**Hand-over: harness maker, engine-bay looms for vans**

They need a sealed six-way male connector housing with a terminal position assurance (TPA) insert, delivered as one set with the insert in its open position. Volume is 500,000 sets a year. The female plug and a snap-on rear dress cover will be drawn later to suit ours.

They supply the terminals and single-wire seals, two of each size (mm):

| Blade | Box w × h × l | Box front to seal seat | Seal bore | Largest wire |
|---|---|---|---|---|
| 1.5 × 0.8 | 3.0 × 2.4 × 4.5 | 17.6 | 4.4 | 2.7 |
| 2.8 × 0.8 | 3.9 × 2.8 × 5.0 | 18.4 | 5.4 | 3.8 |
| 6.3 × 0.8 | 7.2 × 3.0 × 6.0 | 21.2 | 8.5 | 4.3 |

Blades reach 12 mm ahead of the box, 0.7 mm above its centre. The box's lower rear edge is for locking.

The van's bracket has a slide-in clip: head 11 mm wide and up to 1.8 mm thick, neck 7 mm, 25 mm of guided length, catch edge 11.6 mm from the head's front.

**Targets**
- Envelope 70 × 45 × 35 mm without wires and clip; 30 g a set.
- A seated terminal holds a 70 N pull; the mated halves hold 110 N.
- The insert stays open below 20 N, closes by thumb at 60 N at most, and cannot close on a half-seated terminal.
- A lead can be replaced using pliers and a straight 1 mm pick from the mating side.
- A reversed plug cannot enter. A crooked one, pushing 30 N sideways, stays off the blades.
- −40 to +125 °C, road spray; 48 kPa leak test when mated.
- Our price: under 0.30 dollars a set.

**Our means:** stamping, plating, toolmaking, thermoplastic and silicone moulding, and automatic assembly in house; outside suppliers for springs, machined parts, die casting, printing and resins.

**Design reasoning**

**Six terminals inside 45 mm**

The seal bores set the width. In a single row they add up to 36.6 mm, and seven walls of 1.5 mm bring that to 47.1 mm, so one row is out. Two rows of three, one of each size, fit the width, but both rows then need the height of an 8.5 mm bore. I put the four small cavities above and the two large ones below, which saves about 3 mm of height.

The shroud is 35.3 × 25.9 mm outside with 7 mm corners and a 1.5 mm wall just behind the mouth's lead-in. That leaves about 4 mm between the outermost blades and the wall for the plug's own wall and its ring seal. The boxes stop 20.2 mm inside the mouth, so the blade tips lie 8.2 mm inside it.

The clip needs 25 mm of rail. Behind the towers it would make the connector 54.5 + 25.1 = 79.6 mm long. Below the shroud it would have to clear the plug's hood by some 3 mm, and the height would reach 35.6 mm. I tuck it under the large towers, directly behind the shroud. The slot is 11.25 mm wide at its stop and 11.7 mm at the open end, because of draft. The middle of its roof runs parallel to the lips, so the head has 1.85 mm of height all along.

**Holding a terminal, and proving that it is held**

A separate retainer or metal spring for each terminal would add pieces and handling, and the price aim rules that out. I mould six lances into the housing. Each is rooted on the wire side and points at the mouth, so a pick can reach its free nose; rooted at the front, its tip would hide behind the box.

A lance is 11.5 mm long from root to tooth and 1.15 mm thick at the root. Its tooth stands 0.75 mm high. A passing box strains it by 1.5 × 1.15 × 0.75 / 11.5² = 0.98% along the beam, under the 1.2% I allow for glass-filled PBT, but the root corner sees about 0.98 × 1.5 / 1.07 = 1.4%, which is over it. In a pull, the tooth pushes the lance toward its root and the nose tips against the box, so the lock doesn't cam open. The smallest lance carries 70 / (1.65 × 1.09) = 39 MPa of direct stress at its thinnest loaded section. Bending from the tooth's offset raises the peak to an estimated 100 MPa, against about 120 MPa of strength at room temperature, and less when hot.

That settles the resin. Unfilled PBT is too soft at 125 °C, and nylon swells with moisture, which I don't want in seal bores and sliding fits. PBT with 15% glass would make the insert easier to close but leave the smallest lance at its limit. I take PBT-GF30 for both pieces: black for the housing and off-white for the insert, so that an open insert shows.

The box has 0.4 mm of play between its front wall and the tooth. A bent lance carries its tooth about 0.1 mm forward; with 0.2 mm of housing tolerance and 0.05 mm on the box, about 0.05 mm remains for the tooth to rise.

The insert could come in from the side, but that cuts a hole in the shroud that needs its own seal. From the rear, the wires are in the way. I bring it in through the mouth. It is a plate with six fingers, and it moves 3 mm from open to home. Open, the fingers stop 0.6 mm short of the lances' noses. Home, each fills the space behind its lance and leaves about 0.35 mm of movement at the nose, against a 0.75 mm tooth. If a terminal's box is still on the tooth's crest, its lance is bent, the finger butts on the nose, and the insert stands about 2.4 mm proud. A box that stops short of the tooth leaves its lance straight, and the insert can close.

Both rows of lances face the middle, which leaves the underside of the large sleeves free for the insert's catches. Two snap arms carry one barb each, and each barb spans two catches. A square keeper stops the insert from falling out. A ramped detent holds it open, then holds it home; its 55° rear face lets pliers draw the insert back.

The arms are 12 mm long and 7 mm wide, tapering from 1.6 mm at the root. The barbs bite 0.6 mm: with 0.75 mm, closing the insert would take about 63 N at a friction coefficient of 0.4, 3 N too much. On a constant section the 0.6 mm would give 1.5 × 1.6 × 0.6 / 12² = 1.0% strain; the taper brings it near 0.84%. A tongue between the rows of sleeves keeps the plate square.

**Keeping the plug off the blades**

An off-centre rib on top and a guide rib on each side fit grooves in the plug, so a reversed plug cannot start. Against a tilted one, the insert carries a T-shaped rib that ends 0.1 mm inside the mouth when open and 3.1 mm inside when home, ahead of the blade tips. At 30 N sideways its bar sees 30 × 14.9 / (1.1 × 7.8² / 6) = 40 MPa at the plate. Pliers grip the same rib for service.

The plug's latch drops behind a ramp 1.5 mm high and 2.2 mm wide, whose back is raked 0.25 mm to draw the latch down. At 110 N the ramp's foot shears at 110 / (2.2 × 3.45) = 14 MPa. The wall below it bends, to an estimated 60 MPa.

**No way round the seals**

Every opening through the floor leads into a seal bore, including the slots behind the insert's catches, so the wire seals close them all. The ring seal runs on the smooth inside of the shroud, past a 2 mm lead-in.

Round each channel and lance stands a sleeve with 0.85 mm walls. One solid block would need fewer fine cores, but it adds about 350 mm² × 13.8 mm = 4.8 cm³, or 7 g, which takes the set over 30 g and invites sink marks.

**Two moulds**

At 500,000 a year, both pieces are injection moulded. The housing's mould opens along the wires. One front core forms the whole sealing land without a parting line, and also the lance gaps. Rear pins form the bores and channels. The ribs, the ramp's slope and the clip slot's roof and tooth need two slides, above and below, that meet on the side ribs. The ramp's raked back would hold a slide, so a finger of the rear half forms it. Draft is 0.5°. The slits beside the smallest lances narrow to 0.3 mm at the root: thin steel, but wider slits would eat the 0.3 mm ledges that carry the box.

The insert needs no slides. Each barb lies behind a large window in the plate, so steel reaches it straight from the front.

Nothing is bought in except resin. In assembly the housing sits in a nest, and the insert goes in through the mouth, fingers first, until its barbs click past the keepers. The set is checked for depth and packed. The harness maker loads the leads, then presses the insert home.

**Check against the brief**

- Envelope: met, 59.3 × 38.5 × 31.1 mm over ribs and rail, within 70 × 45 × 35 mm.
- Mass: met, about 15.7 cm³ × 1.53 g/cm³ = 24 g of 30 g.
- Terminals, seals and clip: met on nominal sizes, with 0.2 mm of play across each box, seal bores as in the table and an 11.25 × 1.85 mm slot for the 11 × 1.8 mm head. The room for the tooth to rise is small at worst tolerance, and the head may bind, so the slot must get higher by its tolerance.
- 70 N on a terminal: to be tested. The two smaller lance sizes have the least margin, above all at 125 °C, where the resin keeps about half its strength, less than the estimated 100 MPa peak. Unless the harness maker limits the 70 N to room temperature, these lances must get thicker, and as that raises their strain when a box passes, their teeth must get lower to match.
- 110 N on the latch: to be tested with the plug. The ramp's own stresses leave a margin at room temperature; at 125 °C the wall's 60 MPa uses it up, so the wall must be thickened if the load applies hot.
- Insert stays open below 20 N: to be tested; a 0.75 mm bite would hold about 30 N, so I expect 30 × 0.6 / 0.75 = 24 N from the 0.6 mm one.
- Insert closes within 60 N: to be tested. The force goes with the bite, so I estimate about 50 × 0.6 / 0.75 = 40 N at a coefficient of 0.3 and 63 × 0.6 / 0.75 = 50 N at 0.4. The smaller bite is the price of the stiffer resin, and the hold when open drops alike.
- Half-seated terminal blocks the insert: missed in part. A box on the tooth's crest blocks it, but one that stops short of the tooth doesn't, so each lead needs a tug after loading. A finger can't tell that straight lance from a locked one, so before release the harness maker must agree to an electrical test with pins too short to touch such a blade, which lies at least 4.5 mm too deep.
- Lead replacement: to be tested. Picked to its stop, a lance reaches about 1.07% in the beam, but its root corner may see 1.5%, over my 1.2%, so it needs a larger radius. The arms' root corners are also above their beam strain; by how much has to be worked out.
- Reversed plug: met by the ribs, given a plug with only the matching grooves. Crooked plug: to be tested with the plug. The T's root sees 40 MPa, but the thin plate behind it carries the same moment, and its stress must be worked out before release.
- Temperature, road spray and 48 kPa: to be tested with the plug.
- Dress cover: four lugs near the shroud's rear corners are there to hold it; the fit stays open until it is drawn.
- Price: not costed; resin, machine time, assembly and moulds have to be added up against 0.30 dollars. Two mouldings, moulded-in lances and an insert mould without slides serve it.

design.py (build123d, millimetres) builds the pieces and their assembly, and ends with product, the parts list, where each made piece names the folder of its shop programs. Its other words: bodies: what moves as one, the first standing still; joints: a tree, each at 0 in the pose drawn; holds_by: the pair that keeps a setting, or hand, or load; stops: copies that meet at the end of a range; followers: pushed along until they touch; order: each copy with the way it comes from, and how far; show: about six seconds of the product at work; stands: false if it is held, hung or bolted down; mounted: what a wall, door or bench holds; part_of: the larger machine; limbs: a latch, tab or flap that bends as part of its piece; yearly: how many are made in a year; spec: the ratings, loads, sizes and flows of such a product.

FILE: design.py
"""Sealed six-way male connector: a housing and its terminal position assurance insert (TPA), at pre-set.

Both pieces are built with X across, Y up and Z from the mouth toward the wires.
"""
from collections import namedtuple
from math import degrees, radians, tan

from build123d import *


MATERIAL = "PBT-GF30"
DRAFT = 0.5  # on towers, clip rail, T and the long inside faces
SLOPE = tan(radians(DRAFT))
WIRES, MOUTH = 1, -1  # the two ways along Z
WALL, EDGE_R, BREAK_R, PLAY = 1.5, 0.5, 0.3, 0.1
FIT = 0.25  # whole clearance of the sliding fits

# Shroud
WIDTH, HEIGHT, CORNER_R, LENGTH = 35.3, 25.9, 7, 34.2
LEAD_IN, LEAD_LENGTH, LEAD_BLEND = 0.5, 2, 1.5
CORNER_X, CORNER_Y = WIDTH / 2 - CORNER_R, HEIGHT / 2 - CORNER_R
FLOOR_T, WEB_Y = 1.2, 1.5
FLOOR_Z = LENGTH - FLOOR_T

# Keying ribs, latch ramp and dress cover lugs
RIB_LENGTH, RIB_T, KEY_X, KEY_HEIGHT, GUIDE_HEIGHT = 19, 1.5, 9.6, 2.6, 1.6
RAMP_Z, RAMP_RUN, RAMP_CREST, RAMP_RAKE, RAMP_HEIGHT, RAMP_W = 5.3, 2.6, 1.1, 0.25, 1.5, 2.2
LUG_Z, LUG_CREST, LUG_RUN, LUG_HEIGHT, LUG_W = 28.7, 0.6, 2.1, 1.4, 1.6

# Cavities, each at +x and -x. turn: 0 with the lance below, 180 above
# They take box-bodied tab terminals of 1.5, 2.8 and 6.3 x 0.8 that lock behind the box, with tab and crimp away from the lance
# The bores are the stock 4.4, 5.4 and 8.5 cavities of single-wire seals
Cavity = namedtuple("Cavity", "x y tower_d end bore_d blade_w channel_w channel_h box_length lance_w slit turn")
SIGNAL = Cavity(2.9, 6.4, 7.2, 46.1, 4.4, 1.5, 3.2, 2.6, 4.5, 1.5, 0.3, 0)
MEDIUM = Cavity(10.4, 5.2, 8.8, 48.2, 5.4, 2.8, 4.1, 3, 5, 2, 0.4, 0)
POWER = Cavity(6.6, -3.8, 12, 54.5, 8.5, 6.3, 7.4, 3.2, 6, 3.8, 0.5, 180)
CAVITIES = (SIGNAL, MEDIUM, POWER)
BLADE_T, BLADE_Y, BLADE_PLAY, BLADE_LEAD, BOX_PLAY = 0.8, 0.7, 0.3, 0.4, 0.4
FUNNEL_ANGLE, BORE_CHAMFER, CHANNEL_KEY = 40, 0.3, 0.5

# TPA plate and T rib
PRESET_Z, PLATE_T, PLATE_R = 15, 1.2, 0.2
TEE_LENGTH, TEE_W, TEE_T, TEE_Y, TEE_FOOT, TEE_R = 14.9, 7.8, 1.1, -0.8, -7.9, 0.4
WINDOW_X, WINDOW_Y, WINDOW_R = (2, 12.3), (-7.6, -2), 1.3  # inner and upper edges
TRAVEL, PLATE_PLAY, RIM_T, RIM_H = 3, 0.2, 1.1, 1.6

# Sleeves round the channels, lances and the fingers that block them
BLOCK_Z, BLOCK_WALL, FRONT_WALL = PRESET_Z + PLATE_T + TRAVEL, 0.85, 1
LANCE_LENGTH, LANCE_T, LANCE_ROOT_T = 11.5, 1, 1.15
TOOTH_CREST, TOOTH_RUN, TOOTH_HEIGHT, NOSE_LENGTH, NOSE_LEAD, NOSE_RUN = 0.6, 6, 0.75, 2, 0.4, 0.6
FINGER_T, FINGER_CLEAR = 0.8, 0.6
STOP_Z = BLOCK_Z + FRONT_WALL
LANCE_ROOM = LANCE_T + FINGER_T + FIT
SLEEVE_DEPTH = LANCE_ROOM + BLOCK_WALL

# Guide tongue of the TPA, between the two rows of sleeves
TONGUE_LENGTH, STEM_T, STEM_FOOT = 13, 1.1, -10.6
TONGUE_Y = (POWER.y + POWER.channel_h / 2 + SLEEVE_DEPTH + FIT / 2, SIGNAL.y - SIGNAL.channel_h / 2 - SLEEVE_DEPTH - FIT / 2)

# Snap arms of the TPA, one under each power cavity. Its barb spans two catches: a square keeper and a ramped detent
ARM_W, ARM_LENGTH, ARM_ROOT_T, ARM_TIP_T = 7, 12, 1.6, 1.1
BARB_HEIGHT, BARB_CREST, BARB_BITE = 1.05, 0.5, 0.6
CATCH_W, CATCH_CREST, LEAD_ANGLE, RELEASE_ANGLE = 1.8, 1.15, 45, 55
ARM_X, KEEPER_X, DETENT_X = sum(WINDOW_X) / 2, POWER.x + CATCH_W / 2 + PLAY, POWER.x - CATCH_W / 2 - PLAY
BARB_Z = PRESET_Z + PLATE_T + ARM_LENGTH
CATCH_Y = WINDOW_Y[0] + BARB_HEIGHT - BARB_BITE
DETENT_Z = BARB_Z + TRAVEL - BARB_BITE / tan(radians(RELEASE_ANGLE)) - PLAY
CATCHES = [(side * x, z, angle) for side in (1, -1) for x, z, angle in ((KEEPER_X, BARB_Z, 90), (DETENT_X, DETENT_Z, RELEASE_ANGLE))]

CLIP_END, CLIP_W, CLIP_Y, CLIP_R = 59.3, 14.8, (-15.35, -11.3), 1.4
SLOT_W, SLOT_H, LIP_T, LIP_GAP = 11.25, 1.85, 0.9, 7.2
CLIP_TOOTH_Z, CLIP_TOOTH_CREST, CLIP_TOOTH_RUN, CLIP_TOOTH_H, CLIP_TOOTH_W = 46, 0.6, 2.6, 1.1, 3
SLOT_ROOF = CLIP_Y[0] + LIP_T + SLOT_H
AXIS_HEIGHT = (CLIP_END - FLOOR_Z) * SLOPE - CLIP_Y[0]


def across(heights, width, x=0, mode=Mode.ADD):
    """Sketches a rectangle of that width from one height to another."""
    with Locations((x, sum(heights) / 2)):
        Rectangle(width, heights[1] - heights[0], mode=mode)


def tapered(outline, start, end, way):
    """A sketch, true at z = start, extruded to z = end with draft: it shrinks toward the WIRES or the MOUTH."""
    with BuildPart() as part:
        extrude(Pos(Z=start) * outline.sketch, end - start, dir=(0, 0, 1))
        draft(part.faces().filter_by(Axis.Z, reverse=True), Plane((0, 0, start), z_dir=(0, 0, way)), DRAFT)
    return part.part


def bar(outline, width, way=None):
    """A side outline of (z, y) points, extruded across; with a way, its sides have draft down to that width."""
    with BuildPart() as part:
        with BuildSketch(Plane.ZY):
            Polygon(*outline, align=None)
        extrude(amount=width / 2, both=True)
        if way:
            tip = max(z * way for z, _ in outline) * way
            draft(part.faces().filter_by(Axis.X), Plane((0, 0, tip), z_dir=(0, 0, way)), DRAFT)
    return part.part


def wedge(z, foot, rise, crest, fall, height, width):
    """A tooth that starts at z: it climbs over the length rise, runs level for crest and drops over fall."""
    return bar([(z, foot), (z + rise, foot + height), (z + rise + crest, foot + height), (z + rise + crest + fall, foot)], width)


def places(cavity):
    return [Location((side * cavity.x, cavity.y), cavity.turn) for side in (1, -1)]


def tooth_z(cavity):
    return STOP_Z + cavity.box_length + BOX_PLAY


def root_z(cavity):
    return tooth_z(cavity) + LANCE_LENGTH


def gap_width(cavity, z=BLOCK_Z):
    """Across a lance and the slits beside it. With their draft, the lance is widest and the slits are narrowest at its root."""
    return cavity.lance_w + 2 * (cavity.slit + (NOSE_LENGTH + LANCE_LENGTH + root_z(cavity) - z) * SLOPE)


def sleeve_width(cavity):
    return gap_width(cavity) + 2 * BLOCK_WALL


def shroud_inside(z):
    """Width, height and corner radius of the sealing land at that depth."""
    inset = WALL + z * SLOPE
    return WIDTH - 2 * inset, HEIGHT - 2 * inset, CORNER_R - inset


def shroud():
    x, y = WIDTH / 2 - HEIGHT / 2 * SLOPE, HEIGHT / 2
    with BuildPart() as part:
        with BuildSketch() as outline:  # the side walls have draft up and down from their ribs
            Polygon((WIDTH / 2, 0), (x, y), (-x, y), (-WIDTH / 2, 0), (-x, -y), (x, -y), align=None)
            fillet(outline.vertices().filter_by(lambda corner: abs(corner.Y) > PLAY), CORNER_R)
        extrude(amount=LUG_Z)
        add(tapered(outline, LUG_Z, LENGTH, WIRES))  # draft behind the lugs
        fillet(part.edges().group_by(Axis.Z)[0], EDGE_R)
        fillet(part.edges().group_by(Axis.Z)[-1], BREAK_R)
        with BuildSketch():
            RectangleRounded(*shroud_inside(0))
        extrude(amount=FLOOR_Z, taper=DRAFT, mode=Mode.SUBTRACT)
        fillet(part.edges().filter_by_position(Axis.Z, FLOOR_Z - PLAY, FLOOR_Z + PLAY), EDGE_R)
        rim = part.faces().sort_by(Axis.Z)[0]
        chamfer(rim.inner_wires()[0].edges(), LEAD_IN, LEAD_LENGTH, reference=rim)  # leads the mating ring seal in
        fillet(part.edges().filter_by_position(Axis.Z, LEAD_LENGTH - PLAY, LEAD_LENGTH + PLAY), LEAD_BLEND)
        fillet(part.faces().sort_by(Axis.Z)[0].inner_wires()[0].edges(), BREAK_R)
    return part.part


def key_rib():
    """Keyway A: the rib on top, near one edge."""
    with BuildPart() as part:
        with BuildSketch():
            across((HEIGHT / 2 - EDGE_R - PLAY, HEIGHT / 2 + KEY_HEIGHT), RIB_T, KEY_X)
        extrude(amount=RIB_LENGTH)
        fillet(part.edges().filter_by(Axis.Z).group_by(Axis.Y)[-1], EDGE_R)
        fillet(part.faces().sort_by(Axis.Z)[-1].edges().sort_by(Axis.Y)[1:], BREAK_R)
    return part.part


def guide_rib():
    """The rib along a side wall, with a rounded nose."""
    with BuildPart() as part:
        with BuildSketch(), Locations((WIDTH / 2 + GUIDE_HEIGHT, 0)):
            Rectangle(GUIDE_HEIGHT + EDGE_R + PLAY, RIB_T, align=(Align.MAX, Align.CENTER))
        extrude(amount=RIB_LENGTH)
        root, rear = part.faces().sort_by(Axis.X)[0], part.faces().sort_by(Axis.Z)[-1]
        fillet(part.edges() - root.edges() - rear.edges(), EDGE_R)
        fillet(part.faces().sort_by(Axis.Z)[-1].edges().sort_by(Axis.X)[1:], BREAK_R)
    return part.part


def towers():
    """Six wire towers, blended where they merge and open between the rows."""
    with BuildSketch() as blends:
        for c in CAVITIES:
            with Locations(places(c)):
                Circle(c.tower_d / 2 + (c.end - LENGTH) * SLOPE - PLAY / 10)  # just inside the tower
        fillet(blends.vertices(), EDGE_R)
    with BuildPart() as part:
        for c in CAVITIES:
            with BuildPart(mode=Mode.PRIVATE) as tower:
                with BuildSketch(Plane.XY.offset(LENGTH)):
                    Circle(c.tower_d / 2 + (c.end - LENGTH) * SLOPE)
                extrude(amount=c.end - LENGTH, taper=DRAFT)
                fillet(tower.edges().sort_by(Axis.Z)[-1], BREAK_R)
            add([place * Rot(Z=90) * tower.part for place in places(c)])
        add(tapered(blends, LENGTH, SIGNAL.end - BREAK_R - PLAY, WIRES))
        with BuildSketch(Plane.XY.offset(LENGTH)):  # a web between the rows closes the lance gaps
            across((WEB_Y, SIGNAL.y), 2 * POWER.x)
        extrude(amount=root_z(SIGNAL) + FLOOR_T - LENGTH)
    return part.part


def clip_slot():
    """A rail on two walls under the power towers. The middle of the roof rises with the lips' draft, so the clip's head has one height all along."""
    grow, rise = (CLIP_END - POWER.end) * SLOPE, (CLIP_END - LENGTH) * SLOPE
    with BuildSketch() as rail:
        across(CLIP_Y, CLIP_W)
        fillet(rail.vertices().group_by(Axis.Y)[-1], CLIP_R)
        fillet(rail.vertices().group_by(Axis.Y)[0], EDGE_R)
    with BuildSketch() as walls:
        across((CLIP_Y[0] + CLIP_R, POWER.y - POWER.bore_d / 2), CLIP_W + 2 * grow)
    with BuildSketch() as relief:
        across((CLIP_Y[1] + grow, POWER.y), CLIP_W - 2 * WALL)
    with BuildSketch() as slot:  # at the end stop
        across((SLOT_ROOF + rise - SLOT_H, SLOT_ROOF + rise), SLOT_W)
    with BuildPart() as part:
        add([tapered(rail, CLIP_END, FLOOR_Z, WIRES), tapered(walls, POWER.end, FLOOR_Z, WIRES)])
        add([tapered(relief, POWER.end, LENGTH, MOUTH), tapered(slot, LENGTH, CLIP_END, MOUTH)], mode=Mode.SUBTRACT)
        add(bar([(LENGTH, SLOT_ROOF + rise), (CLIP_END, SLOT_ROOF), (CLIP_END, CLIP_Y[1]), (LENGTH, CLIP_Y[1])], LIP_GAP))
        with BuildSketch(Plane.XY.offset(LENGTH)):  # between the lips
            across((CLIP_Y[0] - WALL, SLOT_ROOF), LIP_GAP)
        extrude(amount=CLIP_END - LENGTH, mode=Mode.SUBTRACT)
        add(wedge(CLIP_TOOTH_Z, SLOT_ROOF + rise, 0, CLIP_TOOTH_CREST, CLIP_TOOTH_RUN, -CLIP_TOOTH_H, CLIP_TOOTH_W))  # locks the clip
    return part.part


def sleeves():
    """An even wall round each channel and lance gap. A tie joins each medium sleeve to the power sleeve under it."""
    inner, outer = MEDIUM.x - sleeve_width(MEDIUM) / 2, POWER.x + sleeve_width(POWER) / 2
    with BuildSketch() as tie:
        across((0, TONGUE_Y[1]), outer - inner)
    with BuildPart() as part:
        for c in CAVITIES:
            with BuildSketch(mode=Mode.PRIVATE) as outline:
                Rectangle(c.channel_w + 2 * BLOCK_WALL, c.channel_h + 2 * BLOCK_WALL)
                across((-c.channel_h / 2 - SLEEVE_DEPTH, 0), sleeve_width(c))
                fillet(outline.vertices().group_by(Axis.Y)[0] + outline.vertices().group_by(Axis.Y)[-1], EDGE_R)
            add([place * tapered(outline, BLOCK_Z, FLOOR_Z, MOUTH) for place in places(c)])
        with GridLocations(inner + outer, 0, 2, 1):
            add(tapered(tie, BLOCK_Z, FLOOR_Z, MOUTH))
    return part.part


def catch(z):
    """A ramp and a crest that ends at z, where its slot cuts its rear face."""
    height = POWER.y - POWER.channel_h / 2 - BLOCK_WALL - CATCH_Y
    run = height / tan(radians(LEAD_ANGLE))
    return wedge(z - CATCH_CREST - run, CATCH_Y + height, run, CATCH_CREST + run, 0, -height, CATCH_W)


def catch_slot(z, angle):
    """The slot behind a catch. It opens into the seal bore, so that the wire seal closes it."""
    end, lean = root_z(POWER) + POWER.bore_d / 2, (POWER.y - CATCH_Y) * tan(radians(90 - angle))
    return bar([(z, CATCH_Y), (end, CATCH_Y - (end - z) * SLOPE), (end, POWER.y), (z + lean, POWER.y)], CATCH_W + 2 * PLAY, MOUTH)


def blade_slot(cavity, front, back):
    """A closed slot for the blade through a wall, with a lead-in on the side of the wires."""
    with BuildPart() as part:
        with BuildSketch(Plane.XY.offset(back)), Locations((0, BLADE_Y)):
            Rectangle(cavity.blade_w + BLADE_PLAY + 2 * BLADE_LEAD, BLADE_T + BLADE_PLAY + 2 * BLADE_LEAD)
        extrude(amount=-BLADE_LEAD, taper=45)
        extrude(part.faces().sort_by(Axis.Z)[0], back - front - BLADE_LEAD)
    return part.part


def passage(cavity):
    """Blade slot, terminal channel, funnel and seal bore, about the cavity's own axis."""
    bore_r, throat_r, throat_z = cavity.bore_d / 2, cavity.channel_h / 2 - PLAY, root_z(cavity)
    bore_z = throat_z + (bore_r - throat_r) / tan(radians(FUNNEL_ANGLE))
    mouth_r = bore_r + (cavity.end - bore_z) * SLOPE
    with BuildSketch() as channel:
        Rectangle(cavity.channel_w, cavity.channel_h)
        chamfer(channel.vertices().group_by(Axis.Y)[-1], CHANNEL_KEY)  # refuses an inverted terminal
        fillet(channel.vertices().group_by(Axis.Y)[0], PLAY)
    with BuildPart() as part:
        extrude(Pos(Z=BLOCK_Z) * channel.sketch, FRONT_WALL)
        add(blade_slot(cavity, BLOCK_Z, STOP_Z), mode=Mode.INTERSECT)
        add(tapered(channel, STOP_Z, bore_z, MOUTH))
        with BuildSketch(Plane.XZ):
            Polygon((0, throat_z), (throat_r, throat_z), (bore_r, bore_z), (mouth_r, cavity.end - BORE_CHAMFER),
                    (mouth_r + BORE_CHAMFER, cavity.end), (0, cavity.end), align=None)
        revolve(axis=Axis.Z)
    return part.part


def lance_outline(cavity):
    """A cantilever whose tooth drops behind the box. Its nose bears on the box in a pull, and is sloped for the release pick."""
    def point(z, depth=0):
        return z, -cavity.channel_h / 2 - (z - STOP_Z) * SLOPE - depth
    tooth, root = tooth_z(cavity), root_z(cavity)
    nose, crest, back = tooth - NOSE_LENGTH, TOOTH_HEIGHT - cavity.channel_h / 2, -LANCE_T - cavity.channel_h / 2
    return [point(root), point(tooth + TOOTH_CREST + TOOTH_RUN), (tooth + TOOTH_CREST, crest), (tooth, crest), point(tooth),
            point(nose + NOSE_RUN), point(nose, NOSE_LEAD), (nose, back), point(root, LANCE_ROOT_T)]


def lance_gap(cavity):
    """The room round a lance. It is narrower than the channel, which keeps a ledge on each side to carry the box."""
    low, crest = -cavity.channel_h / 2 - LANCE_ROOM, -cavity.channel_h / 2 + TOOTH_HEIGHT
    ends = [(z, low + (z - tooth_z(cavity)) * SLOPE) for z in (BLOCK_Z, root_z(cavity))]
    with BuildPart() as part:
        add(bar([*ends, (root_z(cavity), crest), (BLOCK_Z, crest)], gap_width(cavity, root_z(cavity)), WIRES))
        fillet(part.edges().group_by(Axis.Y)[1], BREAK_R)
    return part.part


def terminal_room(cavity):
    """All that is hollow in one cavity."""
    with BuildPart() as part:
        add([passage(cavity), lance_gap(cavity)])
        add(bar(lance_outline(cavity), cavity.lance_w, MOUTH), mode=Mode.SUBTRACT)
        root = part.edges().filter_by(Axis.X).filter_by_position(Axis.Z, root_z(cavity) - PLAY, root_z(cavity) + PLAY)
        fillet(root.group_by(Axis.Y)[1], BREAK_R)
    return part.part


def make_housing():
    lug = wedge(LUG_Z, CORNER_R - 2 * PLAY, 0, LUG_CREST, LUG_RUN, LUG_HEIGHT + PLAY, LUG_W)
    with BuildPart() as housing:
        add(shroud())
        add(key_rib())
        fillet([e for e in housing.edges(Select.NEW) if e.center().Z > PLAY and e.center().Y < HEIGHT / 2 + PLAY], EDGE_R)
        with PolarLocations(0, 2):
            add(guide_rib())
        add(wedge(RAMP_Z, HEIGHT / 2, RAMP_RUN, RAMP_CREST, -RAMP_RAKE, RAMP_HEIGHT, RAMP_W))  # its raked back draws the mating latch down
        for x, y, angle in ((1, 1, -45), (-1, 1, 45), (-1, -1, 135), (1, -1, -135)):
            add(Location((x * CORNER_X, y * CORNER_Y), angle) * lug)
        add([towers(), clip_slot()])
        add([sleeves(), *[Pos(X=x) * catch(z) for x, z, _ in CATCHES]])
        add([Pos(X=x) * catch_slot(z, angle) for x, z, angle in CATCHES], mode=Mode.SUBTRACT)
        for c in CAVITIES:
            with Locations(places(c)):
                add(terminal_room(c), mode=Mode.SUBTRACT)
    return housing.part


def finger(cavity):
    """Stops short of its lance at pre-set and fills the gap behind the tooth when locked."""
    back = -cavity.channel_h / 2 - LANCE_T - FIT / 2
    with BuildSketch() as section:
        across((back - FINGER_T, back), cavity.lance_w + 2 * PLAY)
    with BuildPart() as part:
        add(tapered(section, tooth_z(cavity) - NOSE_LENGTH - FINGER_CLEAR - PRESET_Z, PLATE_T, WIRES))
        chamfer(part.edges().group_by(Axis.Z)[-1], 2 * PLAY)
    return part.part


def snap_arm():
    """Rooted along the lower edge of a large window, which leaves its barb free to mould."""
    low, barb_z = WINDOW_Y[0], BARB_Z - PRESET_Z
    tip = barb_z + BARB_CREST + BARB_HEIGHT / tan(radians(LEAD_ANGLE))
    return bar([(PLATE_T, low), (barb_z, low + ARM_LENGTH * SLOPE), (barb_z, low + BARB_HEIGHT), (barb_z + BARB_CREST, low + BARB_HEIGHT),
                (tip, low), (tip, low - ARM_TIP_T), (PLATE_T, low - ARM_ROOT_T)], ARM_W, WIRES)


def make_tpa():
    width, height, radius = shroud_inside(BLOCK_Z)
    with BuildSketch() as tee:  # keeps a tilted plug off the blades; pliers on its web draw the TPA back for service
        across((TEE_Y - TEE_T / 2, TEE_Y + TEE_T / 2), TEE_W)
        across((TEE_FOOT, TEE_Y), TEE_T)
        fillet(tee.vertices(), EDGE_R)
    with BuildSketch() as tongue:  # its bar guides the TPA and its stem stiffens the plate between the arms
        across(TONGUE_Y, 2 * MEDIUM.x - sleeve_width(MEDIUM) - FIT)
        across((STEM_FOOT, TONGUE_Y[1]), STEM_T)
    with BuildPart() as tpa:
        with BuildSketch() as plate:
            RectangleRounded(width - 2 * PLATE_PLAY, height - 2 * PLATE_PLAY, radius - PLATE_PLAY)
        extrude(amount=PLATE_T)
        fillet(tpa.edges().group_by(Axis.Z)[0], PLATE_R)
        add(tapered(tee, -TEE_LENGTH, 0, MOUTH))
        fillet(tpa.faces().filter_by(Plane.XY).sort_by(Axis.Z)[1].inner_wires()[0].edges(), TEE_R)
        fillet(tpa.edges().group_by(Axis.Z)[0], TEE_R)
        with BuildSketch():
            with Locations([(side * ARM_X, sum(WINDOW_Y) / 2) for side in (1, -1)]):
                RectangleRounded(WINDOW_X[1] - WINDOW_X[0], WINDOW_Y[1] - WINDOW_Y[0], WINDOW_R)
            for c in CAVITIES:  # a window in line with each lance's nose, for the release pick
                with Locations(places(c)):
                    across((-c.channel_h / 2 - LANCE_T, -c.channel_h / 2 + BREAK_R), c.lance_w)
        extrude(amount=PLATE_T, mode=Mode.SUBTRACT)
        add([place * blade_slot(c, 0, PLATE_T) for c in (SIGNAL, MEDIUM) for place in places(c)], mode=Mode.SUBTRACT)
        add(tapered(tongue, PLATE_T, PLATE_T + TONGUE_LENGTH, WIRES))
        chamfer(tpa.edges().group_by(Axis.Z)[-1], 2 * PLAY)
        add([place * finger(c) for c in CAVITIES for place in places(c)])
        add([Pos(X=side * ARM_X) * snap_arm() for side in (1, -1)])
        root_y = WINDOW_Y[0] - ARM_ROOT_T
        fillet(tpa.edges().filter_by(Axis.X).filter_by_position(Axis.Y, root_y - PLAY, root_y + PLAY), EDGE_R)
        with BuildSketch(Plane.XY.offset(PLATE_T)):  # a rim keeps the arms' roots from twisting
            add(plate.sketch)
            offset(amount=-RIM_T, mode=Mode.SUBTRACT)
            across((0, HEIGHT), WIDTH, mode=Mode.SUBTRACT)
        extrude(amount=RIM_H)
    return tpa.part


LYING = Pos(Z=AXIS_HEIGHT) * Plane.YZ.location

if __name__ == "__main__":
    assembly = Compound(children=[
        LYING * make_housing(),  # Housing-1
        LYING * Pos(Z=PRESET_Z) * make_tpa(),  # TPA-1
    ])


def spot(x, y, z):
    """A point of the housing, as the product lies."""
    return [z, x, y + AXIS_HEIGHT]

def lance_limb(name, cavity, side):
    x, half, way = side * cavity.x, (gap_width(cavity, root_z(cavity)) - cavity.slit) / 2, 1 if cavity.turn else -1
    low, high = sorted(cavity.y + way * (cavity.channel_h / 2 + depth) for depth in (-TOOTH_HEIGHT - PLAY / 2, LANCE_ROOT_T + EDGE_R))
    return {"name": name, "of": "Housing-1", "box": [[x - half, low, tooth_z(cavity) - NOSE_LENGTH - PLAY], [x + half, high, root_z(cavity) - PLAY]],
            "at": spot(x, cavity.y + way * (cavity.channel_h + LANCE_ROOT_T) / 2, root_z(cavity)), "axis": [0, way, 0], "range": [0, LANCE_SWING]}


def arm_limb(name, x):
    half, low = ARM_W / 2 + BREAK_R, WINDOW_Y[0]
    return {"name": name, "of": "TPA-1", "box": [[x - half, low - ARM_ROOT_T - BREAK_R, PLATE_T + PLAY], [x + half, low + BARB_HEIGHT + PLAY, FLOOR_Z - PRESET_Z]],
            "at": spot(x, low - ARM_ROOT_T / 2, PRESET_Z + PLATE_T), "axis": [0, 1, 0], "range": [0, ARM_SWING]}


def wire_pull(cavity):
    """70 N on a wire, and the 8 N with which the terminal's box then props the lance's nose, as one force"""
    way = 1 if cavity.turn else -1
    return {"on": "Housing-1", "newtons": 70, "way": [70, 0, 8 * way],
            "at": spot(cavity.x, cavity.y + way * (cavity.channel_h - TOOTH_HEIGHT) / 2, tooth_z(cavity))}


LANCE_SWING = degrees((FINGER_T + FIT) / (LANCE_LENGTH + NOSE_LENGTH))  # until the nose meets the bottom of its gap
ARM_SWING = degrees((BARB_BITE + PLAY / 4) / ARM_LENGTH)  # until the barb clears its catch
LANCES = {f"lance {n}": place for n, place in enumerate(((MEDIUM, 1), (SIGNAL, 1), (SIGNAL, -1), (MEDIUM, -1), (POWER, 1), (POWER, -1)), 1)}
ARMS = {"far arm": ARM_X, "near arm": -ARM_X}

product = {
    "name": "Sealed six-way male connector housing with TPA",
    "yearly": 500000,
    "part_of": "vehicle wiring harness",
    "pieces": {"Housing": {"folder": "housing", "material": MATERIAL, "finish": "black plastic"},
               "TPA": {"folder": "tpa", "material": MATERIAL, "finish": "#e9e3d0 plastic"}},
    "bodies": {"housing": ["Housing-1"], "insert": ["TPA-1"]},
    "joints": [{"name": "lock", "type": "slide", "on": "housing", "moves": "insert", "at": spot(0, 0, PRESET_Z), "axis": [1, 0, 0],
                "range": [0, TRAVEL], "holds_by": ["TPA-1", "Housing-1"]}],
    "limbs": [*[arm_limb(name, x) for name, x in ARMS.items()], *[lance_limb(name, *place) for name, place in LANCES.items()]],
    "stops": [{"joint": "lock", "at": 0, "between": ["far arm", "Housing-1"]},
              {"joint": "lock", "at": TRAVEL, "between": ["TPA-1", "Housing-1"]}],
    "followers": [{"joint": arm, "between": [arm, "Housing-1"], "toward": -1} for arm in ARMS],
    "order": [{"put": ["Housing-1"]}, {"put": ["TPA-1"], "from": [-1, 0, 0], "travel": 30}],
    "show": [{"move": dict.fromkeys(LANCES, LANCE_SWING), "seconds": 0.7}, {"move": dict.fromkeys(LANCES, 0), "seconds": 0.3},
             {"move": {"lock": TRAVEL}, "seconds": 2.5}, {"move": {"lock": 0}, "seconds": 2.5}],
    "stands": False,
    "mounted": ["Housing-1"],  # by a separately sold clip in its slot
    "spec": {"grams": 20.2, "loads": [
        {"on": "Housing-1", "newtons": 110, "way": [-1, 0, 0], "at": spot(0, (HEIGHT + RAMP_HEIGHT) / 2, RAMP_Z + RAMP_RUN + RAMP_CREST)},  # mating latch
        {"on": "TPA-1", "newtons": 30, "way": [0, 1, 0], "at": spot(0, TEE_Y, PRESET_Z - TEE_LENGTH)},  # a tilted plug on the T
        *[wire_pull(c) for c in CAVITIES],
        {"joint": "lock", "newtons": 60}]},  # pressing the TPA home
}
